Growers of soil-grown tomatoes spend hours a day kneeling along the beds. They need a ride-on greenhouse work cart: low and battery-driven, carrying a seated worker sideways along the bed, feet off the soil, with bucket and picking tray in reach. It must stay put when the power fails. A stop button must cut the drive whatever the controller does. The battery comes out by hand for charging, and a dead cart can be pushed away. Paths are moist trodden soil and some concrete. The air is humid, and water drips from above.

The maker is a small farm-machinery firm with its own assembly and light workshop. It buys from regional job shops for castings, mouldings, machining, sheet metal, welding, printing, rubber, woodwork, upholstery and electronics.

| Item | Target or limit |
|---|---|
| Volume | 20 a year |
| Payload: worker, bucket, tray | 100 kg |
| Seat load; feet | 1,000 N; 250 N down |
| Length x width, with bucket | 1,100 x 850 mm |
| Seat height | 400 mm at most |
| Clearance under the body | 50 mm at least |
| Turning circle | 1.5 m |
| Cart's own mass, for two to lift | 50 kg at most |
| Top speed | 0.9 m/s at least |
| Work at 0.5 m/s on level soil | 4 h, 175 W average |
| Supply | 24 V class |
| Slope; hose to cross from rest | 5 degrees; 20 mm |
| Stop from top speed | within 0.5 m |
| Grower's bucket, 13 litres | foot 218 mm, rim 292 mm, 272 mm high |
| Grower's tray | 260 x 200 mm |
| Works cost; tooling in all | 7,000 euros; 6,000 euros |

# The design

I begin with what the soil asks. The payload of 100 kg and an allowance of 40 kg for the cart make 140 kg, or 1,373 N. For moist trodden soil I assume a drag of 215 N, which is 0.157 of the weight and has to be measured. A slope of 5 degrees adds 120 N, and a gentle start at 0.3 m/s² adds 42 N. That is 377 N in all.

**Turning a seated worker on soil**

The turning circle settles the layout. A steered axle at 45 degrees, on a wheelbase of 336 mm, pivots 336 mm from the centre line, and the outer footrest corner sweeps about 1.9 m. Two driven wheels with two castors would spin on the spot, but the heavier-laden axle carries about 860 N. At a wet-soil friction of 0.4 it pushes with 344 N, less than the 377 N needed. So all four wheels drive, and the cart steers by running its sides at different speeds. I keep the wheelbase at 336 mm and the track at 498 mm, so that the scrubbing lever is short and the driving lever long.

Wheel size follows from the seat. The deck has to pass over the wheels: the drums of their covers reach 230 mm and the rails begin at 232 mm. With a 216 mm tyre the cushion's top is at 348 mm. A 300 mm tyre would lift it by 84 mm, to 432 mm, over the limit.

Each wheel then needs 215 / 4 x 0.108 = 5.8 N m on the level and 10.2 N m when starting on the slope. I estimate 18 N m for a spin, still to be tested. For the 20 mm hose, a stop-end wheel carries about 430 N, with the load midway between the sides, at a lever of 63 mm, which asks 27 N m. A motor with 24 N m peak does not lift it alone, but the other axle, even on wet soil, pushes with about 100 N a wheel at 88 mm, worth another 9 N m. I therefore specify 12 N m rated and 24 N m peak at 95 rpm.

Inline geared motors of this size are roughly 200 mm long. Two back to back would take 400 of the 438 mm between the tyres and split the body into three short bays. A direct-drive motor inside the wheel leaves the middle free, has no gears to wear, and rolls freely when the cart is pushed. A bought stator, 160 mm across and 26 mm long, needs a gap shear of 12 / (2π x 0.08² x 0.026) = 11.5 kPa at rated torque, which is moderate.

The fixed axle is 42CrMo4, clamped on a flat in an aluminium block. At the end of that flat the wheel's 430 N act 82 mm away, and a side slip of 258 N acts at the tyre's radius. That is 63 N m on a section modulus of about 530 mm³, or 119 MPa. Even tripled by the flat's sharp end, it stays below half the yield of the quenched and tempered steel, about 750 MPa. The same loads put about 830 N on the smaller bearing, a 6202, which is light duty against its static rating of about 3.7 kN.

A stock pneumatic tyre would not go over a 176 mm motor shell, and it punctures. I use a solid natural-rubber band, moulded with a 171 mm bore and stretched on. Twelve lugs key it, and a spun dish clamps its bead. With the wheel cover and six bolts off, it is levered off while the motor stays in place.

**Stopping without tipping**

Each wheel gets a bought spring-applied brake, 16 N m holding and 12 N m stopping. Four hold with 593 N, where 5 degrees ask 120 N. Any two stop with 222 N, as far as the ground grips.

Stopping too hard is the greater danger. The seat sits 66 mm toward the stop-button end, so the rider's weight gives 981 x 0.102 = 100 N m about that end's axle, and the cart adds about 75 N m. I therefore let the bucket-end brakes fall in first. Their wheels lose grip as they lose load, so they cannot throw the cart over. The stop-end brakes follow up to 0.8 s later. One contact of the stop button lies in series with the coils of contactor and brake relay, so no software is needed to stop.

**A dry body under an open deck**

Battery and electronics lie between the wheels in a folded tub of 1.5 mm aluminium 5052, with 1 mm walls and a lid that drips outside its gasket. Eight turned posts carry the deck through the lid, each sealed by an O-ring.

The footrest loads these posts unevenly. Its bar is 412 mm from the centre line and the posts are 105 mm from it, so, if the corner posts alone bear it, 250 N press the two work-side ones with 250 x 517 / 210 = 615 N together and pull the far two with 365 N. Under each corner post a 48 mm foot and a washer below spread that into the thin floor. The footrest is one 25 x 4 mm stainless tube. With 250 N in the middle of 880 mm it sees at most 55 N m, which a 1.2 mm wall would bear at 108 MPa. But it will be stepped on, and a whole rider there gives up to 981 x 0.88 / 4 = 216 N m. That would be 424 MPa in the thin wall, about twice the steel's yield. With 4 mm it is 179 MPa, just below yield. A step near one end is worse: one leg then takes up to 981 x 0.224 = 220 N m at its saddle, or 182 MPa, and is weakened by a bolt hole 20 mm further in. That hole must move, or the leg be sleeved there.

The deck frame is 20 mm slotted profile. A welded frame would need a jig and straightening. Here seat, tray, footrest and covers all find a nut in a slot, and at 20 a year sawing and drilling are cheap. The tray holder slides 56 mm inward on slotted holes, between the seat's spacers.

**Twenty a year**

The tooling limit chooses the processes. Wheel covers, handles, tray guides, bucket ring and holster are eight plastic shapes. Eight injection moulds, even at 3,000 euros each, cost four times the whole allowance, so these pieces are sintered from PA12 powder. That frees me to build in hooks, ribs and undercuts. Sheet parts are laser cut and folded, and motor shells and side covers are turned from 6061. The one mould I pay for is the tyre's.

**Power, leads and order of work**

At 0.5 m/s the tyres take 215 x 0.5 = 107 W. I estimate 36 W in the windings, 10 W in the brakes and 22 W in the electronics, 175 W together. A 25.2 V, 30 Ah pack holds 756 Wh. It slides in through an end door with two thumb screws and plugs itself into a dock. A 40 A fuse, main switch and contactor feed two dual motor drivers.

Motor leads leave through the hollow axles, which stand still, so nothing twists. Their plugs are under 16 mm across corners and pass the 19 mm bore of the axle block, so each wheel goes in complete with its cable.

The tub is built first, then electronics, side walls, brakes, wheels, lid, deck and seat. For service the cushion comes off with four side screws. Two plugs, four cover screws and eight bolts then free the deck.

**Check against the brief**

The model after this text does not yet include the changes that I ask for in it: it still has the 756 Wh pack with its bay, the motors of 24 N m peak and the bolt holes just inside the footrest's saddles, and it has no skids.

- Length 992 mm with bucket, width 734 mm over tray guides and wheel covers: met.
- Seat height 348 mm, clearance under the body 60 mm: met. Beside each tyre, however, the motor's flange runs only 14 mm above the soil. How deep a laden tyre sinks has to be measured, and the flange made smaller if it drags.
- Turning circle 1.19 m at the footrest corners: met in size; the torque for it is to be tested.
- Mass: met. I had budgeted 35.5 kg with the bucket, but the groups add up to about 43 kg: wheels and motors 17.6, chassis 9.0, deck 3.5, battery and electronics 5.8, seat and fittings 7.3. The larger pack and skids asked for below have the remaining 7 kg to share. Without the bucket the cart is 3 kg over the allowance I began with. If the drag follows the weight, torque and power rise by 2%, to 10.4 N m a wheel when starting on the slope and about 179 W at work, 4 W over the target, and the pack and skids will add to that. This miss stays open: weight or losses must come down, or the buyer be asked for a higher figure.
- Payload and seat load: to be tested. Feet, 250 N: 46 MPa in the tube, well below yield; the thin floor under the posts is to be tested. The footrest is no step, since the cart can tip under it. It will be stepped on all the same: the tube bears a whole rider on its middle at 179 MPa, but not yet surely near an end, and the floor's test must take in that step.
- Speed: 95 rpm gives 1.07 m/s, met.
- Supply: 25.2 V, met. Four hours: missed with a worn pack, to be tested with a new one. A full new pack gives 756 / 179 = 4.2 h, but charging stops at 28.7 V to leave room for braking current, and a pack worn to 80% gives about 3.4 h. So the pack must grow before any cart is sold, to hold at least 4 x 179 / 0.8 = 895 Wh, and more for the added weight, when new and charged to 28.7 V, and its bay with it.
- Slope: 10.4 of 12 N m, met in torque if the assumed drag holds; grip on wet soil is to be tested. Hose: not shown. Feet that press the footrest with 250 N put about 100 N more on the near stop-end wheel, which then asks about 33 N m, all that motor and push give. The peak torque must rise before the climb is tested.
- Stopping: I estimate 0.3 m on soil and 0.4 m on concrete, to be tested.
- Holding without power, stop circuit, battery removal and pushing with the four brake levers thrown: met by layout. For charging the pack outside the cart, the charger needs a second dock on a lead, which isn't in the model yet. Dripping water and damp: to be tested.
- Bucket and tray: met. The ring clears the bucket by about 1 mm, and the tray has 273 mm between its guides and 220 mm from the front rim to the cushion.
- Volume: every process suits 20 a year. Works cost and tooling: not costed. Profile, folded sheet, printed plastics and a single mould serve them, but quotes for all pieces, the tyre's mould and the dish's spinning former must be in before release.

The short wheelbase that lets the cart spin is also its weak spot. A rider who leans 90 mm toward the stop end during a stop from full speed can still tip it. Nobody may stand on the deck's ends, 282 mm beyond the axles: 981 N there give 277 N m, against at most about 75 N m from the empty cart. Half a rider's weight on one handle can tip it too: 490 N at 272 mm give 133 N m. So can a step on the footrest: 981 N at 163 mm beyond the tyres' middle give 160 N m, against about 100. No cart may go out without four rounded skids close to the soil, under the footrest's corners and the far ends of the end rails. Their height and fixing have to be worked out and tested, so that they clear the hose, catch the cart before the rider slides off and, together with the footrest's saddles, bear the (277 - 75) / 0.272 = 743 N of a rider on the deck's end.

design.py (build123d, millimetres) builds the pieces and their assembly, and ends with product, the parts list, where each made piece names the folder of its shop programs. Its other words: bodies: what moves as one, the first standing still; joins: how the copies of a body hold; joints: a tree, each at 0 in the pose drawn; holds_by: the pair that keeps a setting, or hand, or load; stops: copies that meet at the end of a range; rolls: how it runs on the floor; cables: drawn only; order: each copy with the way it comes from, and how far; show: about six seconds of the product at work; along: threaded on before the wire is fixed; seat: steadied by a rider; carries: the load of its use; yearly: how many are made in a year; spec: the ratings, loads, sizes and flows of such a product; drives: what moves each axis; tools: tool points with their payload. Part 1 of 4:

FILE: design.py
"""Ride-on greenhouse work cart: a skid-steered seat on four direct-drive hub motors.

X runs along travel toward the stop button, Y away from the footrest, Z up from the soil.
"""

import math

from build123d import *


# ---------------------------------------------------------------- general
SHEET = 1.5  # tub, deck and brackets; the inside radius of a bend is one thickness
SKIN = 1  # side shells, end panels and door
PLATE = 2  # tray
CLEAR = {3: 3.4, 4: 4.5, 5: 5.5, 6: 6.6}  # clearance holes, ISO 273 medium
CLINCH_HOLE = {3: 4.2, 4: 5.4, 5: 6.4}
STANDOFF_HOLE = {3: 4.2, 4: 7.1}
STANDOFF_H = 8
CBORE_D, CBORE_DEPTH = 9, 6  # for M5 cap screws
PLUG_GRIP, LEAD_IN = 0.5, 0.5  # of the soft end caps in the rails' cores; the chamfer at a fitted bore's mouth
NOTCH_W, NOTCH_DEPTH, NIB_PLAY = 3.2, 1.8, 0.3  # IEC 60947-5-1: the key that keeps a switch from turning in its panel
SIDES = (-1, 1)

# ---------------------------------------------------------------- axes
TYRE_D, TYRE_W = 216, 68
AXLE_Z = TYRE_D / 2
AXLE_X = 168  # half the wheelbase
HUB_Y = 213  # from the centre line to the datum of each hub motor
WHEEL_PHASES = (0, 170, 60, 200)

# ---------------------------------------------------------------- hub motor, along its axle and outward from its datum
AXLE_D, AXLE_END, AXLE_TIP = 20, -86, 59.5  # its inner end passes through the body's grommet
SHANK_D, SHANK_PLAY, SHANK_TO, SEAL_RUN = 19, 0.04, -14, -12  # the seal's lip clears the shank and its flat, and rides up a cone on to its hardened land
RING_PLAY, SEAT_GRIP, CARRIER_GRIP = 0.015, 0.02, 0.05  # the inner rings slide on g6; the outer ones turn under the load, and retaining compound holds them in a hot hub
SEAL_GRIP, SEAL_LIP_GRIP = 0.2, 0.6
COLLAR_D, COLLAR_FROM, COLLAR_TO = 25, 11, 28
CABLE_BORE, CABLE_BORE_END = 10, 24
ARBOR_THREAD, ARBOR_TAP = 6, 10  # a guide arbor screwed in here centres the shell before its magnets reach the stator; then the thrust screw takes its place
EXIT_W, EXIT_L = 8, 14  # cross slot in the collar
EXIT_AT = (COLLAR_FROM + COLLAR_TO) / 2
FLAT_AT = 7.5  # from the axis
KEY_W, KEY_L, KEY_AT, KEYSEAT_DEPTH, KEYWAY_DEPTH = 6, 10, 34, 3.5, 2.8  # DIN 6885
INNER_BEARING = (20, 42, 12, 27)  # 6004 2RS C3: bore, outside, width, inner ring
OUTER_BEARING = (15, 35, 11, 21.4)  # 6202 2RS C3
INNER_BEARING_AT = COLLAR_FROM - INNER_BEARING[2]
SHIM = (15, 21, 0.5)  # DIN 988, picked so that the 6004 just meets its collar
THRUST_WASHER = (6.4, 18, 1.6)  # ISO 7093; it clamps the 6202's inner ring against shim and shoulder, so that side loads go solidly into the axle
WALL_IN, WALL_THIN, WALL_OUT = 49, 51.5, 56  # end wall of the wheel shell
SLOTS, POLES = 36, 40
STATOR_D, STATOR_BORE, YOKE_R, TOOTH_W, TOOTH_TIP, SLOT_MOUTH = 160, 122, 65, 6, 2, 2.2
STACK_FROM, STACK_TO, COIL_OVER, COIL_W, COIL_DEPTH = 16, 42, 5, 11, 11
AIR_GAP, MAGNET_T, RING_D, RING_FROM, RING_TO, RING_STEP = 0.5, 2.5, 172, 12, STACK_TO, 1.5
GLUE_PLAY = 0.06
CARRIER_FROM, CARRIER_WEB_TO, CARRIER_TO = 9.6, 32, 40
CARRIER_BORE, CARRIER_FLANGE_D, CARRIER_HUB_D = 112, 126, 32
LIGHTENING_D, LIGHTENING_R, LIGHTENING_ANGLES = 30, 37, range(0, 360, 60)
SPLICE_R, SPLICE_W, SPLICE_AT, SENSOR_LEAD_AT = 34, 8, 23.5, 22
SENSOR_SCREW_R, SENSOR_TAP = 59, 5.5
HALL_ANGLE, HALL_SPAN, HALL_SCREWS = 180, 52, (-20, 20)
HALL_IN_R, HALL_OUT_R, HALL_SENSOR_R, HALL_PLUG_R, HEAD_PLUG_ANGLE = 47, 83.5, 80.5, 51, -17
PCB_T = 1.6
HEAD_ANGLE, HEAD_SPAN, HEAD_SCREWS, HEAD_T = 120, 30, (-9, 9), 3
POLE_RING = (46, 52, 2)  # radii and thickness
SHELL_D, FLANGE_D, FLANGE_FROM, FLANGE_TO = 176, 188, 0, 6
BOSS_D, BOSS_STEP, NECK_D, BOSS_TO, PLUG_WALL = 46, 64, 34, 72, 7
PLUG_THREAD, PLUG_PITCH, PLUG_FLATS, PLUG_HEAD = 20, 1.5, 24, 6  # the hub breathes through a membrane, so that it sucks no water past its seals
COVER_OUT, COVER_IN, COVER_SCREW_R, COVER_SCREWS = -3, 4, 91, 6
COVER_RIBS, COVER_RIB_W, COVER_POCKET_R, COVER_POCKET_DEPTH, COVER_POCKET_CORNER = 6, 4, (28, 83), 5, 6.5
ORING_BORE, ORING_CORD, GLAND_W, GLAND_DEPTH = 171, 1.5, 2, 1.15  # stretched on the cover's spigot, which closes its gland
COVER_BOSS_D, COVER_BOSS_FROM, NOSE_D, NOSE_TO = 50, -6, 40, -12
HEX_FLATS, HEX_D, HEX_END, HEX_LEAD, HEX_PLAY = 30, 34, -26, 3, 0.3  # the brake discs float on it
SEAL_D, SEAL_W, SEAL_AT = 30, 7, -9.5  # ISO 6194 shaft seal
V_RING_H, V_RING_BODY, V_RING_GRIP = 5, 4.5, 0.3  # VA-40 on the nose; its lip runs on the brake's face
RIM_BOLT_R, RIM_BOLTS = 34, 6
DISH_T, DISH_BEND, DISH_BORE, DISH_FLAT_R = 2, 3, BOSS_D + 0.6, 44
DISH_LINE = [(DISH_BORE / 2, WALL_OUT + DISH_T / 2), (DISH_FLAT_R, WALL_OUT + DISH_T / 2), (54, 65), (63, 67)]
STAR_T, STAR_R, STAR_LOBE_R, STAR_FILLET = 3, 29, 8, 6  # the lobed flange under the rim bolts
TYRE_MID, TYRE_SHOULDER, TREAD_BLOCKS, TREAD_DEPTH, TREAD_GROOVES = 36, 24, 48, 2.5, 12
GROOVE_W, SIPE_W, SIPE_SPAN, SIPE_ANGLE = 2.5, 2.8, 62, 33
TYRE_BORE, TYRE_MOUTH = 171, 1.5  # as moulded: it is stretched 3% on to the shell, and grips at either end of the rubber's scatter of 1.4
TYRE_LUGS, TYRE_LUG_R, TYRE_LUG_D, TYRE_LUG_L, TYRE_NOTCH_D = 12, 93.5, 7, 4.5, 8  # they key it to notches in the shell's flange
BEAD_R, BEAD_FOOT = (58, 63), WALL_THIN - 1  # the rim dish squeezes this bead against the shell's wall by a tenth
TYRE_LIP = [(70, 70), (BEAD_R[1], 66.5), (BEAD_R[0], 65.3), (BEAD_R[0], BEAD_FOOT), (BEAD_R[1], BEAD_FOOT), (BEAD_R[1], 63), (70, 65), (80, 65)]  # the sidewall is hollow
TYRE_HOLLOW, TYRE_CELLS, TYRE_CELL = 56, 24, (8, 15)  # cells in the bore cushion it
TYRE_EYES, TYRE_EYE_R = (262, 302), 78

BEARING_SEAT_END, AXLE_SHOULDER = WALL_IN + OUTER_BEARING[2], WALL_IN - SHIM[2]
SHELL_SEAT_R, COVER_SEAT_R = (OUTER_BEARING[1] - SEAT_GRIP) / 2, (INNER_BEARING[1] - SEAT_GRIP) / 2
SHANK_R, LAND_R, HUB_SEAT_R, TIP_R = (SHANK_D - SHANK_PLAY) / 2, (AXLE_D - RING_PLAY) / 2, (AXLE_D + CARRIER_GRIP) / 2, (OUTER_BEARING[0] - RING_PLAY) / 2
STATOR_SEAT_R, RING_SEAT_R = (STATOR_BORE - GLUE_PLAY) / 2, (RING_D + GLUE_PLAY) / 2
AXLE_PROFILE = [  # radius, station
    (SHANK_R - 0.8, AXLE_END), (SHANK_R, AXLE_END + 1.5), (SHANK_R, SHANK_TO), (LAND_R, SEAL_RUN), (LAND_R, COLLAR_FROM), (COLLAR_D / 2, COLLAR_FROM), (COLLAR_D / 2, COLLAR_TO),
    (HUB_SEAT_R, COLLAR_TO), (HUB_SEAT_R, AXLE_SHOULDER - 1), (AXLE_D / 2 - 0.5, AXLE_SHOULDER), (TIP_R, AXLE_SHOULDER), (TIP_R, AXLE_TIP - 1), (OUTER_BEARING[0] / 2 - 0.5, AXLE_TIP)]
CARRIER_OUTSIDE = [
    (CARRIER_FLANGE_D / 2, CARRIER_FROM), (CARRIER_FLANGE_D / 2, STACK_FROM), (STATOR_SEAT_R, STACK_FROM), (STATOR_SEAT_R, CARRIER_WEB_TO - 1), (STATOR_BORE / 2 - 0.5, CARRIER_WEB_TO),
    (CARRIER_HUB_D / 2, CARRIER_WEB_TO), (CARRIER_HUB_D / 2, CARRIER_TO - 0.5), (CARRIER_HUB_D / 2 - 0.5, CARRIER_TO)]
CARRIER_INSIDE = [
    (CARRIER_BORE / 2, CARRIER_FROM), (CARRIER_BORE / 2, COLLAR_TO), (AXLE_D / 2 + 0.6, COLLAR_TO), (AXLE_D / 2, COLLAR_TO + 0.6), (AXLE_D / 2, CARRIER_TO)]
SHELL_OUTSIDE = [
    (FLANGE_D / 2, FLANGE_FROM), (FLANGE_D / 2, FLANGE_TO - 0.5), (FLANGE_D / 2 - 0.5, FLANGE_TO), (SHELL_D / 2, FLANGE_TO), (SHELL_D / 2, WALL_THIN - 2), (SHELL_D / 2 - 2, WALL_THIN),
    (DISH_FLAT_R + 2, WALL_THIN), (DISH_FLAT_R - 2, WALL_OUT), (BOSS_D / 2, WALL_OUT), (BOSS_D / 2, BOSS_STEP - 1), (BOSS_D / 2 - 1, BOSS_STEP),
    (NECK_D / 2, BOSS_STEP), (NECK_D / 2, BOSS_TO - 1), (NECK_D / 2 - 1, BOSS_TO)]
SHELL_INSIDE = [
    (RING_D / 2 + GLAND_W, FLANGE_FROM), (RING_D / 2 + GLAND_W, FLANGE_FROM + GLAND_DEPTH), (RING_SEAT_R + 0.3, FLANGE_FROM + GLAND_DEPTH), (RING_SEAT_R, FLANGE_FROM + GLAND_DEPTH + 0.5),
    (RING_SEAT_R, RING_TO), (RING_D / 2 - RING_STEP, RING_TO), (RING_D / 2 - RING_STEP, WALL_IN),
    (OUTER_BEARING[1] / 2 + 0.5, WALL_IN), (SHELL_SEAT_R, WALL_IN + 1), (SHELL_SEAT_R, BEARING_SEAT_END),
    (OUTER_BEARING[1] / 2 - 3, BEARING_SEAT_END), (OUTER_BEARING[1] / 2 - 3, BOSS_TO - PLUG_WALL)]
COVER_NOSE = [
    (HEX_D / 2 - HEX_LEAD, HEX_END), (HEX_D / 2, HEX_END + HEX_LEAD), (HEX_D / 2, NOSE_TO), (NOSE_D / 2 - 0.5, NOSE_TO), (NOSE_D / 2, NOSE_TO + 0.5), (NOSE_D / 2, COVER_BOSS_FROM),
    (COVER_BOSS_D / 2, COVER_BOSS_FROM), (COVER_BOSS_D / 2, COVER_OUT), (FLANGE_D / 2, COVER_OUT)]
COVER_FACE = [
    (FLANGE_D / 2, FLANGE_FROM), (RING_D / 2, FLANGE_FROM), (RING_D / 2, COVER_IN - 0.5), (RING_D / 2 - 0.5, COVER_IN), (COVER_BOSS_D / 2, COVER_IN),
    (COVER_BOSS_D / 2, COLLAR_FROM - 0.5), (COVER_BOSS_D / 2 - 0.5, COLLAR_FROM)]
COVER_INSIDE = [
    (AXLE_D / 2 + 1.5, HEX_END), (AXLE_D / 2 + 1.5, SEAL_AT), (SEAL_D / 2, SEAL_AT), (SEAL_D / 2, INNER_BEARING_AT - 2.5), (SEAL_D / 2 + 0.6, INNER_BEARING_AT - 1),
    (INNER_BEARING[1] / 2 - 3, INNER_BEARING_AT - 1), (INNER_BEARING[1] / 2 - 3, INNER_BEARING_AT), (COVER_SEAT_R, INNER_BEARING_AT),
    (COVER_SEAT_R, COLLAR_FROM - 1), (INNER_BEARING[1] / 2 + 0.5, COLLAR_FROM)]

# ---------------------------------------------------------------- brake of each wheel, at the same stations
BRAKE_D, BRAKE_T, BRAKE_BORE = 82, 27, 36
DISC_D, DISC_T, DISCS_AT = 62, 2.5, (-23, -18)  # two discs, with a keyed plate between them
BRAKE_BOLT_R, BRAKE_BOLT_ANGLES, BRAKE_TAP = 36, (90, 210, 330), 8
BRAKE_TURN = 120  # at every second wheel, so that each lever points to the nearer end of the cart
BRAKE_SPIGOT_D, BRAKE_SPIGOT_PLAY, BRAKE_RECESS = 26, 0.1, 2  # the spigot centres it in the axle block, and has an O-ring that closes it on the axle
BRAKE_LEAD_R, BRAKE_LEAD_ANGLE = 33, 30
BRAKE_PLATE_T, BRAKE_PLATE_R, COUNTERSINK_D = 4, 7, 9
BRAKE_PLATE_SCREWS, BRAKE_PLATE_TAP = [(s * 9, -18) for s in SIDES], 10
LEVER_AT, LEVER_T, LEVER_W, LEVER_L, LEVER_PAD, LEVER_RING = -28, 2.5, 10, 96, 18, 2.5
LEVER_ANGLE, LEVER_SWING, LEVER_PLAY = 40, 20, 0.15  # it turns a ball ramp that lifts the armature and stays past centre

# ---------------------------------------------------------------- deck frame: 20 x 20 profile, slot 6, core 4.2
RAIL, SLOT_W, SLOT_LIP, SLOT_ROOM, SLOT_DEPTH, CORE_D, CORE_TAP = 20, 6, 2, 12, 6, 4.2, 17
FRAME_L, FRAME_W, FRAME_TOP = 900, 440, 252
FRAME_Z, FRAME_BOTTOM = FRAME_TOP - RAIL / 2, FRAME_TOP - RAIL
END_RAIL_X, OUTER_RAIL_Y = (FRAME_L - RAIL) / 2, (FRAME_W - RAIL) / 2
CROSS_RAIL_X = 368
INNER_RAIL_Y = 105
GUSSET, GUSSET_W, GUSSET_WALL, GUSSET_BOLT = 38, 18, 5, 20
DECK_L, DECK_W, DECK_R = 760, 442, 12
DECK_TOP = FRAME_TOP + SHEET
DECK_SCREWS = [(s * x, t * OUTER_RAIL_Y) for t in SIDES for s in SIDES for x in (248, 348)]
DECK_SLOTS = [(366, -114, 86, 5, 90), (345, -135, 15, 3, 0), (-146, -187, 10, 3, 0)]  # x, y, length, width, angle
STOP_AT, STOP_WINDOW, STOP_HOLE, STOP_TRAVEL, STOP_FLUTES = (303, -135), 42, 22.3, 4, 24  # IEC 60947-5-1 panel hole
STOP_BRACKET_W, STOP_BRACKET_D, STOP_BRACKET_SCREWS = 72, 46, 27
DECK_WINDOWS = [(44, 0, 360, 170), (38, 161, 348, 66), (66, 26, 292, 336), (62, -168, 200, 52)]  # x, y, length, width; they make one lightening window, under cushion and tray
DECK_WINDOW_R = 5
KEY_HOLE_D = 10  # over each post bolt

# ---------------------------------------------------------------- hand control, on a coiled lead
PENDANT_AT, PENDANT, PENDANT_R = (-190, -8), (48, 116, 28), 8
STICK_Y, STICK_BALL, STICK_STEM, STICK_SUNK, STICK_L, STICK_KNOB, STICK_TILT = -28, 12, 5, 8, 20, 14, 20
GUARD_RING = (38, 43, 20)  # bore, outside and height of the collar that keeps a sleeve or a knee off the stick
DIAL_Y, DIAL, DIAL_SWING, LAMP_Y = 18, (18, 18, 8), 120, 42
TRIGGER_Y, TRIGGER_D, TRIGGER_TRAVEL = 4, 14, 2  # hold to run; it lies underneath, where the holster covers it
UNIT_PLAY = 0.15  # round the moving parts of the bought controls
HOLSTER_WALL, HOLSTER_H, HOLSTER_PLAY, HOLSTER_EAR = 2.5, 18, 0.5, 33
PLUG_AT, PLUG, PLUG_REACH = (60, 210), (15, 14), 14  # IEC 61076-2-101, M12: each of the deck's two leads plugs into a side wall, at this x and z
DECK_LEAD_AT, PENDANT_LEAD_H = (-232, 180), 16
COIL_R, COIL_TURNS, COIL_PITCH = 13, 14, 5

# ---------------------------------------------------------------- body
BODY_L, BODY_W, BODY_R, BODY_BOTTOM = 692, 268, 10, 60
LID_T, LID_X, LID_L, LID_W = 0.8, -8, 716, BODY_W + 5  # it ends short of one cross rail, so that what falls through the deck runs off at the stop end
LID_SKIRT, LID_RELIEF = 7, 3  # the skirt drips outside the gasket
LID_Z = FRAME_BOTTOM - LID_T
GASKET_T, GASKET_GAP, GASKET_W = 4, 2.7, 12  # it keeps out what falls from the deck; the body is vented, and drains at the tub's corners
BODY_TOP, TOP_FLANGE, RETURN_Y = LID_Z - GASKET_GAP, 15, 102
PANEL_W, PANEL_SCREW_Y, PANEL_SCREW_Z, PANEL_WASHER = 246, 112, (108, 193), (4.3, 12, 1)  # ISO 7093, under the upper screws
VENT_AT, VENT_SIZE, VENT_HOLES, VENT_OPENING = (-273, 178), 80, 71.5, 60  # 80 mm fan pattern
MEMBER_W, MEMBER_T, MEMBER_L, MEMBER_Z = 50, 15, 338, 62
MEMBER_SLOT_L, MEMBER_SLOT_W, MEMBER_SLOTS = 52, 20, (-70, 0, 70)  # lightening, between the bolt holes
TUB_Z, TUB_H = MEMBER_Z + MEMBER_T, 52
FLOOR_Z = TUB_Z + SHEET
TUB_L, TUB_W, TUB_RELIEF = BODY_L - 2 * SKIN, BODY_W - 2 * SKIN, 11
MEMBER_POSTS = [(-16, s * INNER_RAIL_Y) for s in SIDES]
MEMBER_BOLTS = [(x, s * y) for x, y in ((16, INNER_RAIL_Y), (-16, 35)) for s in SIDES]
CORNER_POST_X, POST_D, POST_L, POST_TAP = (-317, 304), 16, LID_Z - FLOOR_Z, 18
POST_FOOT_D, POST_FOOT_T = 48, 4  # under each corner post; it reaches to the floor's bend, and takes the post's load into the tub's wall
FLOOR_WASHER_D, FLOOR_WASHER_T = 32, 3  # below the floor, for the posts that pull when the footrest is loaded
POST_SEAL, POST_NECK_D, POST_NECK = (12, 1.5), 12.5, 1.2  # the lid is clamped on the neck, and squeezes the O-ring round it by a fifth
PILOT_D, PILOT_L, PILOT_HOLE = 8.2, 5, CBORE_D  # it passes the lid and finds a counterbore in the seat rail
POST_TOP, POST_WAIST_D, POST_END, POST_TAPER = POST_L + LID_T + PILOT_L, 12, 11, 6
POST_WAIST = [(POST_D / 2, POST_END), (POST_WAIST_D / 2, POST_END + POST_TAPER), (POST_WAIST_D / 2, POST_L - POST_END - POST_TAPER), (POST_D / 2, POST_L - POST_END)]  # radius, height
POST_HEAD = [(POST_D / 2, POST_L - POST_NECK), (POST_NECK_D / 2, POST_L - POST_NECK), (POST_NECK_D / 2, POST_L), (PILOT_D / 2, POST_L), (PILOT_D / 2, POST_TOP - 1), (PILOT_D / 2 - 1, POST_TOP)]
CORNER_POSTS = [(x, t * INNER_RAIL_Y) for x in CORNER_POST_X for t in SIDES]
AXLE_POSTS = [(s * (AXLE_X + x), y) for s in SIDES for x, y in MEMBER_POSTS]
POSTS = CORNER_POSTS + AXLE_POSTS
FLOOR_BOLTS = [(s * (AXLE_X + x), y) for s in SIDES for x, y in MEMBER_BOLTS]
BLOCK_L, BLOCK_TOP, CAP_L, CAP_T, FLAT_L = 32, FLAT_AT - 0.5, 27, 12, 27.2
BLOCK_Y = (MEMBER_L - BLOCK_L) / 2
BLOCK_BOLT_X, BLOCK_BOLT_Y, DOWEL_X, DOWEL_D, DOWEL_L, DOWEL_GRIP = 17, 6, 10, 5, 16, 0.02
BLOCK_BOLTS = [(s * BLOCK_BOLT_X, t * BLOCK_BOLT_Y) for s in SIDES for t in SIDES]
BLOCK_DOWELS = [(s * DOWEL_X, 0) for s in SIDES]
MOTOR_GROMMET, LEAD_GROMMET = (25, SHANK_D - 1), (16, 4)  # hole and bore; the leads' grommets are slit, and their holes pass the plugs
BRAKE_LEAD_X, BRAKE_LEAD_Z = AXLE_X + BRAKE_LEAD_R * math.cos(math.radians(BRAKE_LEAD_ANGLE)), 141
SIDE_L, SIDE_T, SIDE_R, SIDE_Y, SIDE_BOTTOM, SIDE_TOP = 654, SHEET, 14, 204, 62, 151
NOSE_HOLE = NOSE_D + 2 * V_RING_H + 6
SPACER_D, SPACER_BORE, SPACER_L = 12, 6, SIDE_Y - SIDE_T - BODY_W / 2
SPACERS = [(s * x, z) for s in SIDES for x, z in ((68, 90), (269, 121))]  # just outside the motors' flanges
GUARD_R, GUARD_T, GUARD_CREASE, GUARD_DEPTH, GUARD_FLAT_R, GUARD_BOTTOM, GUARD_BEAD = 122, 2.5, 68, 98, 84, 5, 4
LUG_AT, LUG_ROOT, LUG_R, LUG_T, LUG_SEAT = (135, GUARD_BOTTOM), (112, 20), 9, 9, 4
HOOK_AT, HOOK_W, HOOK_T, HOOK_CATCH, HOOK_PLAY, HOOK_PAD = (-111, 25), 20, 6, 5, 0.5, 8
HOOK_SLIDE = HOOK_CATCH + 2 * HOOK_PLAY
TAB_AT, TAB_W, TAB_T, TAB_RIB_T, TAB_OVER = (-15, FRAME_Z - AXLE_Z), 26, 5, 4, 8  # the crown hangs on the outer rail, behind the tray: a foot's 300 N move it 1 mm
TAB_FACE = FRAME_W / 2 - SIDE_Y

# ---------------------------------------------------------------- electrics
EPLATE_Z = TUB_Z + STANDOFF_H
EPLATE_TOP = EPLATE_Z + SHEET
EPLATE_ENDS, EPLATE_W, EPLATE_WING = (-340, 322), 184, (-300, -183, 110)  # the wing takes the far feet of the battery's straps
EPLATE_WINDOWS = [(-240, 46, 170, 60), (114, 0, 94, 130), (191, 0, 26, 130), (-88, -66, 60, 32), (-74, 64, 40, 36), (-309, -52, 44, 58), (-158, -42, 44, 62)]  # x, y, length, width
EPLATE_SCREWS = [(312, 0), *[(x, s * 80) for x in (190, 56) for s in SIDES], (-128, -80), (-102, 80), (-240, 102), (-228, -9), (-236, -85), (-332, -12)]
DRIVERS_X, DRIVER_SIZE, DRIVER_HOLES = (254, 0), (97, 150, 31), (64, 142)
MOTOR_PLUGS = {"Phase": ((7, 14), {-1: -50, 1: 28}), "Sensor": ((9, 13), {-1: -28, 1: 50})}  # its size, which passes brake, block and grommet, and its y for each side
MOTOR_PLUG_X, MOTOR_PLUG_L, MOTOR_PLUG_KEY, SHROUD_WALL, SHROUD_H, SHROUD_DEPTH = -35.5, 22, 2.5, 1.5, 4, 10
SHROUD_GRIP, BUS_PLUG_Y, BUS_PLUG_BACK = 0.04, 60, 12
PANEL_PART_Y, SWITCH_Z, SOCKET_Z, SWITCH_HOLE, SOCKET_HOLE, SWITCH_SWING = -68, 152, 188, 22.3, 16.2, 90
FUSE_Y, FUSE_Z = -28, 180  # its cap unscrews from outside
UNITS = {  # x, y, width, length, height
    "Converter": (-257, -46, 40, 64, 22), "Contactor": (-212, -57, 44, 44, 42), "Bus bar": (-84, -2, 22, 54, 14)}
EAR_T, EAR_REACH = 3, 6
UNIT_SCREWS = [(x, y + s * (length / 2 + EAR_REACH)) for x, y, _, length, _ in UNITS.values() for s in SIDES]
DRIVER_SCREWS = [(x + u * DRIVER_HOLES[0] / 2, v * DRIVER_HOLES[1] / 2) for x in DRIVERS_X for u in SIDES for v in SIDES]
BOARD_AT, BOARD_SIZE, BOARD_R = (114, 0), (120, 124), 3
BOARD_HOLES = [(s * 55, t * 57) for s in SIDES for t in SIDES]
BOARD_Z = EPLATE_Z + STANDOFF_H
BOARD_PLUGS = {
    "supply": (-52, -44), "coil": (-54, -30), "link": (-54, -14), "charger": (-54, 29), "stop": (-54, 42), "stick": (-34, 56), "can B": (-11, 56), "can A": (8, 56),
    "brake 2": (-37, -56), "brake 3": (-20, -56), "brake 4": (-3, -56), "brake 1": (14, -56)}
BATTERY_SIZE, BATTERY_Y = (200, 88, 110), 46  # it slides in through a door at the bucket end, and plugs itself into the dock
LINER_SIZE, LINER_T = (194, 92), 1.5  # the pack slides on it, and touches no metal
BATTERY_Z = EPLATE_TOP + LINER_T
PAD_FREE, PAD_T = 5, 3.5  # the foam pads on door and straps are squeezed by 30%, and take up a pack that is 2 over or under size
PAD_SIZE, PAD_Z, STRAP_PAD = (76, 50), 118, (26, 60)
BATTERY_X = PAD_T + BATTERY_SIZE[0] / 2 - BODY_L / 2 - SKIN
BATTERY_END = BATTERY_X + BATTERY_SIZE[0] / 2
STRAP_X, STRAP_W, STRAP_FOOT = 44, 20, 18
STRAP_HOLE_Y = BATTERY_SIZE[1] / 2 + 12.5
STRAP_SCREWS = [(BATTERY_X + s * STRAP_X, BATTERY_Y + t * STRAP_HOLE_Y) for s in SIDES for t in SIDES]
END_STOP, END_STOP_HOLES = (24, 80, 38), [(15, s * 30) for s in SIDES]
BUFFER_SIZE, BUFFER_T = (END_STOP[1], 33), 6  # the pack bears on this rubber frame before it meets the dock's flange
END_STOP_X = BATTERY_END + BUFFER_T
END_STOP_SCREWS = [(END_STOP_X + x, BATTERY_Y + y) for x, y in END_STOP_HOLES]
DOCK_H, DOCK_FLANGE, DOCK_BODY, DOCK_NOSE, DOCK_TAIL, DOCK_SCREW = 21, (64, 20, 5), (36, 12), 14, 10, 26
DOCK_KEY, DOCK_GATHER, DOCK_POLES = 75, 2, {"minus": -12, "plus": 0, "charge": 12}  # the slanted flanks of its nose go in one way only
DOOR_Y, DOOR_Z, DOORWAY, DOOR_LAP, DOOR_SCREW = BATTERY_Y, 143.5, (96, 115), (7, 20), 71.5
SILL_H = EPLATE_TOP - 0.5 - TUB_Z

# ---------------------------------------------------------------- footrest and handles
TUBE_D, TUBE_WALL, TUBE_BEND_R, LEG_ANGLE = 25, 4, 65, 42  # the wall bears a whole rider who steps on the middle of the bar
TUBE_H = 14  # above the end rail
TUBE_Z = FRAME_TOP + TUBE_H
BAR_Y, BAR_Z = -412, 137
KNEE_Y = BAR_Y + (TUBE_Z - BAR_Z) / math.tan(math.radians(LEG_ANGLE))
SADDLE_W, SADDLE_H, SADDLE_L, SADDLE_Y, SADDLE_PLAY = 44, 30, 110, -133, 0.2  # under the handle
TUBE_END_Y = SADDLE_Y + SADDLE_L / 2
SADDLE_BOLTS, WING_X, SADDLE_LEG = (-35, 43), 17, 10
SOCKET_SCREWS, SOCKET_TAP = [(s * 16.5, 24) for s in SIDES], 8
GRIP_T, GRIP_L, GRIP_WRAP, GRIP_LEAN, CUFF_L, CUFF_WRAP = 1, 626, 170, 12, 52, 358
HANDLE_W, HANDLE_L, HANDLE_Y = 56, 160, -116
HANDLE_SHOULDER, HANDLE_CROWN, HANDLE_FLOOR, HANDLE_POST, HANDLE_BAR, HANDLE_SKIRT = 67, 85, 38, 11, 10, 11
HANDLE_BEVEL, HANDLE_EDGE_R, HAND_CORNER_R, HAND_EDGE_R, HANDLE_BACK_WALL = 4, 3, 10, 4, 5
SCOOP_ENDS, SCOOP_MIDDLE, SCOOP_SLOPE = 36, 26, 35  # the floor of the opening falls away to a sagging edge on both faces
EYE_X, EYE_T, EYE_D = 19, 4, 6
INSERT_HOLE, INSERT_L = 5, 6  # M4 inserts

# ---------------------------------------------------------------- tray holder, bucket and seat
TRAY_X, TRAY_W, TRAY_REAR, TRAY_FRONT, TRAY_NOTCH, TRAY_ARM, TRAY_H = 62, 286, -138, -427, -358, 86, 16
TRAY_SCREW_X, TRAY_SCREW_Y, TRAY_SLOT = 117, (-OUTER_RAIL_Y, -165), (-266, -160)
GUIDE_L, GUIDE_RIM, GUIDE_H, GUIDE_FLOOR, GUIDE_RIBS, GUIDE_PLAY = 118, 4.5, 18, 2.5, (37, 61), 0.3
GUIDE_CORNER_R, GUIDE_EDGE_R, RIB_T, RIB_H = 6, 2.5, 2, 9
GUIDE_SCREWS = [(77, 22), (77, 108)]  # from the outer front corner of the tray
RING_AT, RING_R, RING_WALL, RING_H, RING_HOLE_R = (-378, 78), 118, 3, 51, 80
RING_SCREWS = [(s * (END_RAIL_X + RING_AT[0]), t * 65) for s in SIDES for t in SIDES]
BUCKET_FOOT_R, BUCKET_TOP_R, BUCKET_RIM_R, BUCKET_H, BUCKET_TURN = 109, 137, 146, 272, 61
BAIL_R, BAIL_RISE, BAIL_D, BAIL_DROP, BAIL_HANG = 156, 198, 11, 24, 51
SEAT_X, SEAT_SIZE, SEAT_R, SEAT_RISE, CLOTH_T = 66, (416, 400), 15, 28.5, 0.5
SEAT_Z = DECK_TOP + SEAT_RISE
SEAT_BOLTS = [(s * 160, t * INNER_RAIL_Y) for s in SIDES for t in SIDES]  # the tray holder slides in between the seat's spacers
SEAT_BOARD_T, SEAT_BOARD_INSET, TEE_NUT_D, BOXING_WRAP = 9, 18, 6.5, 18
SEAT_VENT_D, SEAT_VENTS = 56, [(s * 115, y) for s in SIDES for y in (-70, 0, 70)]  # the foam breathes and dries through them; the middle of the span and the long edges stay whole
FOAM_CORE_D, FOAM_CORES = 26, (44, 44, 8, 8)  # the two thick layers are cored: pitches and counts
SEAT_SPACER, SEAT_SPACER_OUT, SEAT_SPACER_FLOOR, SEAT_SPACER_BORE = (15, 25), 15, 5, 10  # a block on the seat rail; the head of the bracket's bolt finds its bore
SEAT_ANGLE, SEAT_SCREW_Z = (30, 20, 3), 17  # the bracket under the board: the cushion lifts off once four screws are drawn from the sides
SEAM_Z, SEAM_IN, SEAM_ALLOWANCE, CORNER_SEAM = 54, 3, 10, (18, 38)
BOXING_KNEE, BOXING_BENDS = 44, (16, 30, CLOTH_T)
END_SEAM = -95  # each end of the boxing is pieced here, its allowances
SEAT_TOP = [(SEAM_Z, SEAM_IN + 1, 3), (60.5, 17, 10), (63.7, 33, 18), (65.3, 49, 26), (66, 65, 34)]  # height, how far it is drawn in there, and corner radius
FOAM_LAYERS = {"Lower": (25, 3, 20), "Middle": (18, 4, 20), "Upper": (8, 20, 20), "Crown": (5, 66, 34)}  # thickness, inset and corner radius

ON_FLOOR = (Align.CENTER, Align.CENTER, Align.MIN)


def polar(radius, angle):
    return radius * math.cos(math.radians(angle)), radius * math.sin(math.radians(angle))


def folded(corners, thickness, radius):
    """The section of a bent sheet, from the corners of its centre line and the inside radius, or one radius for each bend."""
    points = [Vector(*p) for p in corners]
    radii = radius if isinstance(radius, tuple) else [radius] * (len(points) - 2)
    ways = [(b - a).normalized() for a, b in zip(points, points[1:])]
    lefts = [Vector(-w.Y, w.X) * thickness / 2 for w in ways]
    mitres = [lefts[0], *((a + b) / (1 + u.dot(v)) for a, b, u, v in zip(lefts, lefts[1:], ways, ways[1:])), lefts[-1]]
    with BuildSketch() as section:
        Polygon(*[p - m for p, m in zip(points, mitres)], *[p + m for p, m in zip(points, mitres)][::-1], align=None)
        for k, r in enumerate(radii, 1):
            for side in SIDES:
                inside = side * ways[k - 1].cross(ways[k]).Z > 0
                fillet(section.vertices().sort_by_distance(points[k] + mitres[k] * side)[0], r if inside else r + thickness)
    return section.sketch


def channel(width, height, thickness):
    """The section of a sheet with both edges folded up, by its outside sizes."""
    half, mid = (width - thickness) / 2, thickness / 2
    return folded([(-half, height), (-half, mid), (half, mid), (half, height)], thickness, thickness)


def sector(inner, outer, span):
    """A piece of a ring, centred on +X."""
    with BuildSketch() as ring:
        Circle(outer)
        Circle(inner, mode=Mode.SUBTRACT)
        Polygon((0, 0), polar(2 * outer, -span / 2), polar(2 * outer, span / 2), align=None, mode=Mode.INTERSECT)
    return ring.sketch


def keyed_hole(d):
    """A panel hole with its notch on +X."""
    with BuildSketch() as hole:
        Circle(d / 2)
        Rectangle(d / 2 + NOTCH_DEPTH, NOTCH_W, align=(Align.MIN, Align.CENTER))
    return hole.sketch


def nib(thread):
    """The key under a switch's collar that enters this notch."""
    with BuildPart() as key:
        Box(thread / 2 + NOTCH_DEPTH - NIB_PLAY, NOTCH_W - NIB_PLAY, SKIN - NIB_PLAY, align=(Align.MIN, Align.CENTER, Align.MAX))
    return key.part


# ================================================================ hub motor
def make_axle():
    with BuildPart() as axle:
        with BuildSketch(Plane.XZ):
            Polygon((CABLE_BORE / 2 + 0.5, AXLE_END), *AXLE_PROFILE, (0, AXLE_TIP), (0, CABLE_BORE_END), (CABLE_BORE / 2, CABLE_BORE_END), (CABLE_BORE / 2, AXLE_END + 0.5), align=None)
        revolve(axis=Axis.Z)
        with Locations((0, FLAT_AT, BLOCK_Y - HUB_Y)):  # the cap sits in the flat, and holds the axle both ways
            Box(AXLE_D, AXLE_D, FLAT_L, align=(Align.CENTER, Align.MIN, Align.CENTER), mode=Mode.SUBTRACT)
        with Locations((0, 0, AXLE_TIP)):
            Hole(ARBOR_THREAD / 2, ARBOR_TAP)
            Hole(5 / 2, ARBOR_TAP + 2)
        with BuildSketch(Plane.YZ), Locations((0, EXIT_AT)):
            SlotOverall(EXIT_L, EXIT_W, rotation=90)
        extrude(amount=COLLAR_D, both=True, mode=Mode.SUBTRACT)
        with BuildSketch(Plane.XZ.offset(KEYSEAT_DEPTH - AXLE_D / 2)), Locations((0, KEY_AT)):
            SlotOverall(KEY_L, KEY_W, rotation=90)
        extrude(amount=-AXLE_D, mode=Mode.SUBTRACT)
    return axle.part


def make_key():
    with BuildPart() as key:
        with BuildSketch(Plane.XZ.offset(KEYSEAT_DEPTH - AXLE_D / 2)), Locations((0, KEY_AT)):
            SlotOverall(KEY_L, KEY_W, rotation=90)
        extrude(amount=-KEY_W)
    return key.part


SENSOR_SCREWS = [polar(SENSOR_SCREW_R, centre + a) for centre, angles in ((HALL_ANGLE, HALL_SCREWS), (HEAD_ANGLE, HEAD_SCREWS)) for a in angles]


def make_stator_carrier():
    with BuildPart() as carrier:
        with BuildSketch(Plane.XZ):
            Polygon(*CARRIER_OUTSIDE, *CARRIER_INSIDE[::-1], align=None)
        revolve(axis=Axis.Z)
        with Locations(*[polar(LIGHTENING_R, a) for a in LIGHTENING_ANGLES]):
            Hole(LIGHTENING_D / 2)
        with Locations((0, 0, COLLAR_TO)):
            Box(KEY_W, AXLE_D / 2 + KEYWAY_DEPTH, CARRIER_TO, align=(Align.CENTER, Align.MIN, Align.MIN), mode=Mode.SUBTRACT)
        with Locations(*[Plane((x, y, CARRIER_FROM), z_dir=(0, 0, -1)) for x, y in SENSOR_SCREWS]):
            Hole(3 / 2, SENSOR_TAP)
            Hole(2.5 / 2, SENSOR_TAP + 1)
    return carrier.part


def make_stator_core():
    with BuildPart() as core:
        with BuildSketch(Plane.XY.offset(STACK_FROM)):
            Circle(STATOR_D / 2)
            Circle(STATOR_D / 2 - TOOTH_TIP, mode=Mode.SUBTRACT)
            with PolarLocations(STATOR_D / 2, SLOTS, start_angle=180 / SLOTS):
                Rectangle(3 * TOOTH_TIP, SLOT_MOUTH, mode=Mode.SUBTRACT)
            with PolarLocations((YOKE_R + STATOR_D / 2) / 2 - 1, SLOTS):
                Rectangle(STATOR_D / 2 - YOKE_R, TOOTH_W)
            Circle(YOKE_R)
            Circle(STATOR_BORE / 2, mode=Mode.SUBTRACT)
        extrude(amount=STACK_TO - STACK_FROM)
    return core.part


def make_stator_winding():
    stack, middle, lacing = STACK_TO - STACK_FROM, (STACK_FROM + STACK_TO) / 2, COIL_OVER - 1.5
    with BuildPart() as coil:
        with BuildSketch(Plane.YZ.offset(YOKE_R + 1)), Locations((0, middle)):
            RectangleRounded(COIL_W, stack + 2 * COIL_OVER, 4.5)
            Rectangle(TOOTH_W, stack, mode=Mode.SUBTRACT)
        extrude(amount=COIL_DEPTH)
    with BuildPart() as winding:
        with PolarLocations(0, SLOTS):
            add(coil.part)
        with BuildSketch(Plane.XY.offset(STACK_TO + 1)):  # the lacing that joins the coils
            Circle(YOKE_R + 2)
            Circle(YOKE_R - 2, mode=Mode.SUBTRACT)
            with Locations((SPLICE_R, 0)):
                Rectangle(YOKE_R - SPLICE_R, SPLICE_W, align=(Align.MIN, Align.CENTER))
        extrude(amount=lacing)
        with Locations((SPLICE_R, 0, SPLICE_AT - 2.5)):  # sleeved splice to the phase cable, through one of the carrier's holes
            Box(5, SPLICE_W, STACK_TO + lacing - SPLICE_AT, align=(Align.MIN, Align.CENTER, Align.MIN))
    return winding.part


def make_magnet_ring():
    with BuildPart() as ring:
        with BuildSketch(Plane.XY.offset(RING_FROM)):
            Circle(RING_D / 2)
            Circle(STATOR_D / 2 + AIR_GAP, mode=Mode.SUBTRACT)
            with PolarLocations(STATOR_D / 2 + AIR_GAP, POLES):
                Rectangle(2 * MAGNET_T, 1.2, mode=Mode.SUBTRACT)
        extrude(amount=RING_TO - RING_FROM)
    return ring.part


def make_hall_board():
    with BuildPart() as board:
        extrude(sector(HALL_IN_R, HALL_OUT_R, HALL_SPAN), PCB_T)
        with Locations(*[polar(SENSOR_SCREW_R, a) for a in HALL_SCREWS]):
            Hole(3.2 / 2)
    return board.part


def make_encoder_head():
    with BuildPart() as head:
        extrude(sector(POLE_RING[0] - 1, CARRIER_FLANGE_D / 2, HEAD_SPAN), HEAD_T)
        with Locations(*[Plane((*polar(SENSOR_SCREW_R, a), 0), z_dir=(0, 0, -1)) for a in HEAD_SCREWS]):
            CounterBoreHole(3.2 / 2, 6.2 / 2, HEAD_T - PCB_T)
    return head.part


def make_ring(bore, outside, width):
    """A plain ring or tube, standing on z = 0."""
    with BuildPart() as ring:
        with BuildSketch():
            Circle(outside / 2)
            Circle(bore / 2, mode=Mode.SUBTRACT)
        extrude(amount=width)
    return ring.part


def make_race(bearing, outer):
    bore, outside, width, between = bearing
    return make_ring(between + 0.6, outside, width) if outer else make_ring(bore, between, width)


def make_shaft_seal():
    case, lip = (SEAL_D + SEAL_GRIP) / 2, (AXLE_D - SEAL_LIP_GRIP) / 2
    with BuildPart() as seal:
        with BuildSketch(Plane.XZ):
            Polygon((AXLE_D / 2 + 1, 0), (case, 0), (case, SEAL_W), (SEAL_D / 2 - 1.5, SEAL_W), (SEAL_D / 2 - 1.5, 2), (AXLE_D / 2 + 2, 2),
                    (AXLE_D / 2 + 2, SEAL_W - 1), (lip, SEAL_W - 1), (lip, SEAL_W - 3), align=None)
        revolve(axis=Axis.Z)
    return seal.part


def make_v_ring():
    bore, top, heel, face = NOSE_D / 2 - V_RING_GRIP, NOSE_D / 2 + V_RING_H, COVER_BOSS_FROM - V_RING_BODY, BRAKE_FACE - V_RING_GRIP
    with BuildPart() as ring:
        with BuildSketch(Plane.XZ):
            Polygon((bore, COVER_BOSS_FROM), (bore, heel - 0.5), (top - 1, face), (top, face), (top, face + 0.8), (bore + 2, heel), (top, heel + 1), (top, COVER_BOSS_FROM), align=None)
        revolve(axis=Axis.Z)
    return ring.part


def make_o_ring(bore, cord):
    with BuildPart() as ring:
        Torus((bore + cord) / 2, cord / 2)
    return ring.part


TYRE_NOTCHES = [polar(TYRE_LUG_R, 360 * (k + 0.5) / TYRE_LUGS) for k in range(TYRE_LUGS)]


def make_wheel_shell():
    with BuildPart() as shell:
        with BuildSketch(Plane.XZ):
            Polygon(*SHELL_OUTSIDE, (0, BOSS_TO), (0, BOSS_TO - PLUG_WALL), *SHELL_INSIDE[::-1], align=None)
        revolve(axis=Axis.Z)
        Hole(PLUG_THREAD / 2)  # the guide arbor passes here, and a jack screw that pushes the stator out of the magnets
        with PolarLocations(RIM_BOLT_R, RIM_BOLTS):
            Hole(6 / 2)
        with PolarLocations(COVER_SCREW_R, COVER_SCREWS):
            Hole(3 / 2)
        with BuildSketch(Plane.XY.offset(FLANGE_FROM)), Locations(*TYRE_NOTCHES):
            Circle(TYRE_NOTCH_D / 2)
        extrude(amount=FLANGE_TO - FLANGE_FROM, mode=Mode.SUBTRACT)
    return shell.part


def make_hub_plug():
    with BuildPart() as plug:
        with BuildSketch():
            RegularPolygon(PLUG_FLATS / 2, 6, major_radius=False)
        extrude(amount=PLUG_HEAD)
        Cylinder(PLUG_THREAD / 2, PLUG_WALL - 1, align=(Align.CENTER, Align.CENTER, Align.MAX))
    return plug.part

def make_side_cover():
    inner, outer = COVER_POCKET_R
    with BuildPart() as cover:
        with BuildSketch(Plane.XZ):
            Polygon(*COVER_NOSE, *COVER_FACE, *COVER_INSIDE[::-1], align=None)
        revolve(axis=Axis.Z)
        with BuildSketch(Plane.XY.offset(HEX_END)):  # the hexagon drives the brake discs
            Circle(NOSE_D)
            RegularPolygon(HEX_FLATS / 2, 6, major_radius=False, mode=Mode.SUBTRACT)
        extrude(amount=NOSE_TO - HEX_END, mode=Mode.SUBTRACT)
        with BuildSketch(Plane.XY.offset(COVER_OUT)) as pockets:
            Circle(outer)
            Circle(inner, mode=Mode.SUBTRACT)
            with PolarLocations(outer, COVER_RIBS):
                Rectangle(2 * outer, COVER_RIB_W, mode=Mode.SUBTRACT)
            fillet(pockets.vertices(), COVER_POCKET_CORNER)
        extrude(amount=COVER_POCKET_DEPTH, mode=Mode.SUBTRACT)
        with PolarLocations(COVER_SCREW_R, COVER_SCREWS):
            Hole(CLEAR[3] / 2)
    return cover.part


def make_rim_dish():
    with BuildPart() as dish:
        revolve(Plane.XZ * folded(DISH_LINE, DISH_T, DISH_BEND), Axis.Z)
        with PolarLocations(RIM_BOLT_R, RIM_BOLTS):
            Hole(CLEAR[6] / 2)
    return dish.part


def make_hub_flange():
    with BuildPart() as flange:
        with BuildSketch() as star:
            Circle(STAR_R)
            with PolarLocations(RIM_BOLT_R, RIM_BOLTS):
                Circle(STAR_LOBE_R)
            fillet([v for v in star.vertices() if abs(math.hypot(v.X, v.Y) - STAR_R) < 0.01], STAR_FILLET)
            Circle(DISH_BORE / 2, mode=Mode.SUBTRACT)
            with PolarLocations(RIM_BOLT_R, RIM_BOLTS):
                Circle(CLEAR[6] / 2, mode=Mode.SUBTRACT)
        extrude(amount=STAR_T)
    return flange.part


def make_tyre():
    """A solid band, stretched on the shell and clamped by the rim dish; with the six rim bolts out it is levered off."""
    inner, outer, crown, bore, shoulder = TYRE_MID - TYRE_W / 2, TYRE_MID + TYRE_W / 2, TYRE_D / 2, TYRE_BORE / 2, TYRE_SHOULDER
    with BuildPart() as tyre:
        with BuildSketch(Plane.XZ) as section:
            Polygon((SHELL_D / 4, inner), (crown, inner), (crown, outer), *TYRE_LIP, (bore, TYRE_HOLLOW),
                    (bore, FLANGE_TO + TYRE_MOUTH), (bore + TYRE_MOUTH, FLANGE_TO), (SHELL_D / 4, FLANGE_TO), align=None)
            fillet(section.vertices().group_by(Axis.X)[-1], shoulder)
            Rectangle(crown, FLANGE_TO, align=Align.MIN, mode=Mode.SUBTRACT)  # the shell's flange stands here
        revolve(axis=Axis.Z)
        with BuildSketch(Plane.XY.offset(FLANGE_TO)), PolarLocations(bore, TYRE_CELLS, start_angle=180 / TYRE_CELLS):
            RectangleRounded(2 * TYRE_CELL[0], TYRE_CELL[1], 3)
        extrude(amount=TYRE_HOLLOW - FLANGE_TO, mode=Mode.SUBTRACT)
        with BuildSketch(Plane.XY.offset(FLANGE_TO)), Locations(*TYRE_NOTCHES):
            Circle(TYRE_LUG_D / 2)
        extrude(amount=-TYRE_LUG_L)
        with BuildSketch(Plane.XZ), Locations(*[(crown, TYRE_MID + s * TREAD_GROOVES / 2) for s in SIDES]):
            Rectangle(2 * TREAD_DEPTH, GROOVE_W)
        revolve(axis=Axis.Z, mode=Mode.SUBTRACT)
        with BuildPart(mode=Mode.PRIVATE) as sipes:  # the cuts between the shoulder blocks
            with BuildSketch(Plane.XZ):
                for s in SIDES:
                    with Locations((crown - shoulder, TYRE_MID + s * (TYRE_W / 2 - shoulder))):
                        add(sector(shoulder - TREAD_DEPTH, shoulder + 2, SIPE_SPAN), rotation=s * SIPE_ANGLE)
            extrude(amount=SIPE_W / 2, both=True)
        with PolarLocations(0, TREAD_BLOCKS, start_angle=180 / TREAD_BLOCKS):
            add(sipes.part, mode=Mode.SUBTRACT)
        with BuildSketch(Plane.XY.offset(outer)), Locations(*[polar(TYRE_EYE_R, a) for a in TYRE_EYES]):  # two round eyes in the sidewall
            Circle(7)
            Circle(3.5, mode=Mode.SUBTRACT)
        extrude(amount=-1.5, mode=Mode.SUBTRACT)
    return tyre.part


BLOCK_FACE = MEMBER_L / 2 - HUB_Y
BRAKE_BACK = BLOCK_FACE + BRAKE_PLATE_T
BRAKE_FACE = BRAKE_BACK + BRAKE_T
BRAKE_BOLTS = [polar(BRAKE_BOLT_R, a) for a in BRAKE_BOLT_ANGLES]


def make_brake_body():
    rim, spigot, bore, middle = BRAKE_D / 2, (BRAKE_SPIGOT_D - BRAKE_SPIGOT_PLAY) / 2, SHANK_D / 2 + 0.2, LEVER_ANGLE - LEVER_SWING / 2
    tail = BLOCK_FACE - BRAKE_RECESS + 0.3
    with BuildPart() as brake:
        with BuildSketch(Plane.XZ):
            Polygon((bore + 0.5, tail), (spigot - 0.5, tail), (spigot, tail + 0.5), (spigot, BRAKE_BACK), (rim, BRAKE_BACK), (rim, BRAKE_FACE), (BRAKE_BORE / 2, BRAKE_FACE),
                    (BRAKE_BORE / 2, HEX_END - 1.5), (bore + 1, HEX_END - 1.5), (bore, HEX_END - 2.5), (bore, tail + 0.5), align=None)
        revolve(axis=Axis.Z)
        with Locations(*[(0, 0, z - 0.4) for z in DISCS_AT]):
            Cylinder(DISC_D / 2 + 0.5, DISC_T + 0.8, align=ON_FLOOR, mode=Mode.SUBTRACT)
        with BuildSketch(Plane.XY.offset(LEVER_AT - 2)):  # a gate on the rim stops the lever both ways
            add(sector(rim - 1, rim + 4, 3 * LEVER_SWING), rotation=middle)
        extrude(amount=LEVER_T + 4)
        with BuildSketch(Plane.XY.offset(LEVER_AT - LEVER_PLAY)):
            Circle(rim + LEVER_PLAY)
            for angle in (LEVER_ANGLE, middle, LEVER_ANGLE - LEVER_SWING):
                Rectangle(2 * rim, LEVER_W, rotation=angle, align=(Align.MIN, Align.CENTER))
            Circle(rim - LEVER_RING - LEVER_PLAY, mode=Mode.SUBTRACT)
        extrude(amount=LEVER_T + 2 * LEVER_PLAY, mode=Mode.SUBTRACT)
        with Locations(*[Plane((x, y, BRAKE_BACK), z_dir=(0, 0, -1)) for x, y in BRAKE_BOLTS]):
            Hole(4 / 2, BRAKE_TAP)
    return brake.part


def make_brake_lever():
    with BuildPart() as lever:
        with BuildSketch(Plane.XY.offset(LEVER_AT)):
            Circle(BRAKE_D / 2)
            Rectangle(LEVER_L, LEVER_W, rotation=LEVER_ANGLE, align=(Align.MIN, Align.CENTER))
            Circle(BRAKE_D / 2 - LEVER_RING, mode=Mode.SUBTRACT)
        extrude(amount=LEVER_T)
        with Locations((*polar(LEVER_L, LEVER_ANGLE), LEVER_AT + LEVER_T / 2)):
            Cylinder(LEVER_PAD / 2, LEVER_W)
    return lever.part


def make_brake_blank():
    with BuildPart() as blank:
        with BuildSketch():
            Polygon(*BRAKE_BOLTS, align=None)
            offset(amount=BRAKE_PLATE_R)
            for places, d in (([(0, 0)], BRAKE_SPIGOT_D + 1), (BRAKE_BOLTS, CLEAR[4])):
                with Locations(*places):
                    Circle(d / 2, mode=Mode.SUBTRACT)
        extrude(amount=BRAKE_PLATE_T)
    return blank.part


def make_brake_plate():
    with BuildPart() as plate:
        add(make_brake_blank())
        with Locations(*[(x, y, BRAKE_PLATE_T) for x, y in BRAKE_PLATE_SCREWS]):
            CounterSinkHole(CLEAR[4] / 2, COUNTERSINK_D / 2, counter_sink_angle=90)
    return plate.part


def make_brake_disc():
    with BuildPart() as disc:
        with BuildSketch():
            Circle(DISC_D / 2)
            RegularPolygon((HEX_FLATS + HEX_PLAY) / 2, 6, major_radius=False, mode=Mode.SUBTRACT)
        extrude(amount=DISC_T)
        chamfer(disc.faces().sort_by(Axis.Z)[-1].inner_wires()[0].edges(), LEAD_IN)
    return disc.part


# ================================================================ chassis
def make_tub():
    with BuildPart() as tub:
        extrude(Plane.YZ * channel(TUB_W, TUB_H, SHEET), TUB_L / 2 - TUB_RELIEF, both=True)
        extrude(Plane.XZ * channel(TUB_L, TUB_H, SHEET), TUB_W / 2 - TUB_RELIEF, both=True)
        with BuildSketch(Plane.YZ.offset(-TUB_L / 2)), Locations((DOOR_Y, SILL_H)):  # only a sill stands in the battery's doorway
            RectangleRounded(DOORWAY[0] + 4, 2 * TUB_H, 2, align=(Align.CENTER, Align.MIN))
        extrude(amount=SHEET, mode=Mode.SUBTRACT)
        with BuildSketch():
            for places, d in ((POSTS, CLEAR[5]), (FLOOR_BOLTS, CLEAR[6]), (EPLATE_SCREWS, STANDOFF_HOLE[4])):
                with Locations(*places):
                    Circle(d / 2)
        extrude(amount=SHEET, mode=Mode.SUBTRACT)
        with BuildSketch(Plane.XZ):
            with Locations(*[(x, z - TUB_Z) for x, z in SPACERS]):
                Circle(CLINCH_HOLE[5] / 2)
            with Locations(*[(s * AXLE_X, AXLE_Z - TUB_Z) for s in SIDES]):
                Circle(MOTOR_GROMMET[0] / 2)
        extrude(amount=TUB_W, both=True, mode=Mode.SUBTRACT)
        with BuildSketch(Plane.YZ), Locations(*[(s * PANEL_SCREW_Y, PANEL_SCREW_Z[0] - TUB_Z) for s in SIDES]):
            Circle(CLINCH_HOLE[4] / 2)
        extrude(amount=TUB_L, both=True, mode=Mode.SUBTRACT)
    return tub.part


VENT_SCREWS = [(VENT_AT[0] + s * VENT_HOLES / 2, VENT_AT[1] + t * VENT_HOLES / 2) for s in SIDES for t in SIDES]


def make_side_shell():
    """The cream wall of the work side; its origin is the middle of the lower edge, outside."""
    half, mid, back, top = (BODY_L - SKIN) / 2, SKIN / 2, BODY_W / 2 - RETURN_Y, BODY_TOP - BODY_BOTTOM
    flange = half - BODY_R - 3
    with BuildPart() as shell:
        extrude(folded([(-half, back), (-half, mid), (half, mid), (half, back)], SKIN, BODY_R), top)
        with Locations((0, 0, top - 3 * SKIN)):  # the corners stand as high as the flange, and press into the gasket
            Box(2 * (flange + SKIN), BODY_W, 3 * SKIN, align=ON_FLOOR, mode=Mode.SUBTRACT)
        extrude(Plane.YZ * folded([(mid, top - TOP_FLANGE), (mid, top - mid), (TOP_FLANGE, top - mid)], SKIN, SKIN), flange, both=True)
        with BuildSketch(Plane.XZ):
            for places, d in ((SPACERS, CLEAR[5]), ([(s * AXLE_X, AXLE_Z) for s in SIDES], MOTOR_GROMMET[0]), ([(s * BRAKE_LEAD_X, BRAKE_LEAD_Z) for s in SIDES], LEAD_GROMMET[0]),
                              (VENT_SCREWS, CLINCH_HOLE[4]), ([VENT_AT], VENT_OPENING)):
                with Locations(*[(x, z - BODY_BOTTOM) for x, z in places]):
                    Circle(d / 2)
            with Locations((PLUG_AT[0], PLUG_AT[1] - BODY_BOTTOM)):
                add(keyed_hole(SOCKET_HOLE))
            with Locations(*[(s * AXLE_X, 0) for s in SIDES]):  # the cross members pass here
                RectangleRounded(MEMBER_W + 4, 2 * (TUB_Z - BODY_BOTTOM + 1), 2)
        extrude(amount=-SKIN, mode=Mode.SUBTRACT)
        with BuildSketch(Plane.YZ):
            for z, d in zip(PANEL_SCREW_Z, (CLEAR[4], CLINCH_HOLE[4])):
                with Locations((BODY_W / 2 - PANEL_SCREW_Y, z - BODY_BOTTOM)):
                    Circle(d / 2)
        extrude(amount=BODY_L, both=True, mode=Mode.SUBTRACT)
    return shell.part


def make_end_panel(openings=None):
    """Its origin is the middle of the lower edge, inside."""
    mid, top = SKIN / 2, BODY_TOP - BODY_BOTTOM
    with BuildPart() as panel:
        with BuildSketch(Plane.YZ) as face:
            Rectangle(PANEL_W, top - 3 * SKIN, align=(Align.CENTER, Align.MIN))
            fillet(face.vertices(), 3)
            with Locations(*[(s * PANEL_SCREW_Y, z - BODY_BOTTOM) for s in SIDES for z in PANEL_SCREW_Z]):
                Circle(CLEAR[4] / 2, mode=Mode.SUBTRACT)
        extrude(amount=SKIN)
        extrude(Plane.XZ * folded([(mid, top - TOP_FLANGE), (mid, top - mid), (SKIN - TOP_FLANGE, top - mid)], SKIN, SKIN), RETURN_Y - 1, both=True)
        if openings:
            extrude(Plane.YZ * openings, SKIN, mode=Mode.SUBTRACT)
    return panel.part


def make_switch_panel():
    """The panel at the bucket end, with main switch, fuse, charge socket and the battery's doorway"""
    with BuildSketch() as openings:
        for y, z, d in ((PANEL_PART_Y, SWITCH_Z, SWITCH_HOLE), (PANEL_PART_Y, SOCKET_Z, SOCKET_HOLE), (FUSE_Y, FUSE_Z, SWITCH_HOLE)):
            with Locations((-y, z - BODY_BOTTOM)):
                add(keyed_hole(d), rotation=90)
        with Locations((-DOOR_Y, DOOR_Z - BODY_BOTTOM)):
            RectangleRounded(*DOORWAY, 3)
            with Locations(*[(0, s * DOOR_SCREW) for s in SIDES]):
                Circle(CLINCH_HOLE[4] / 2)
    return make_end_panel(openings.sketch)
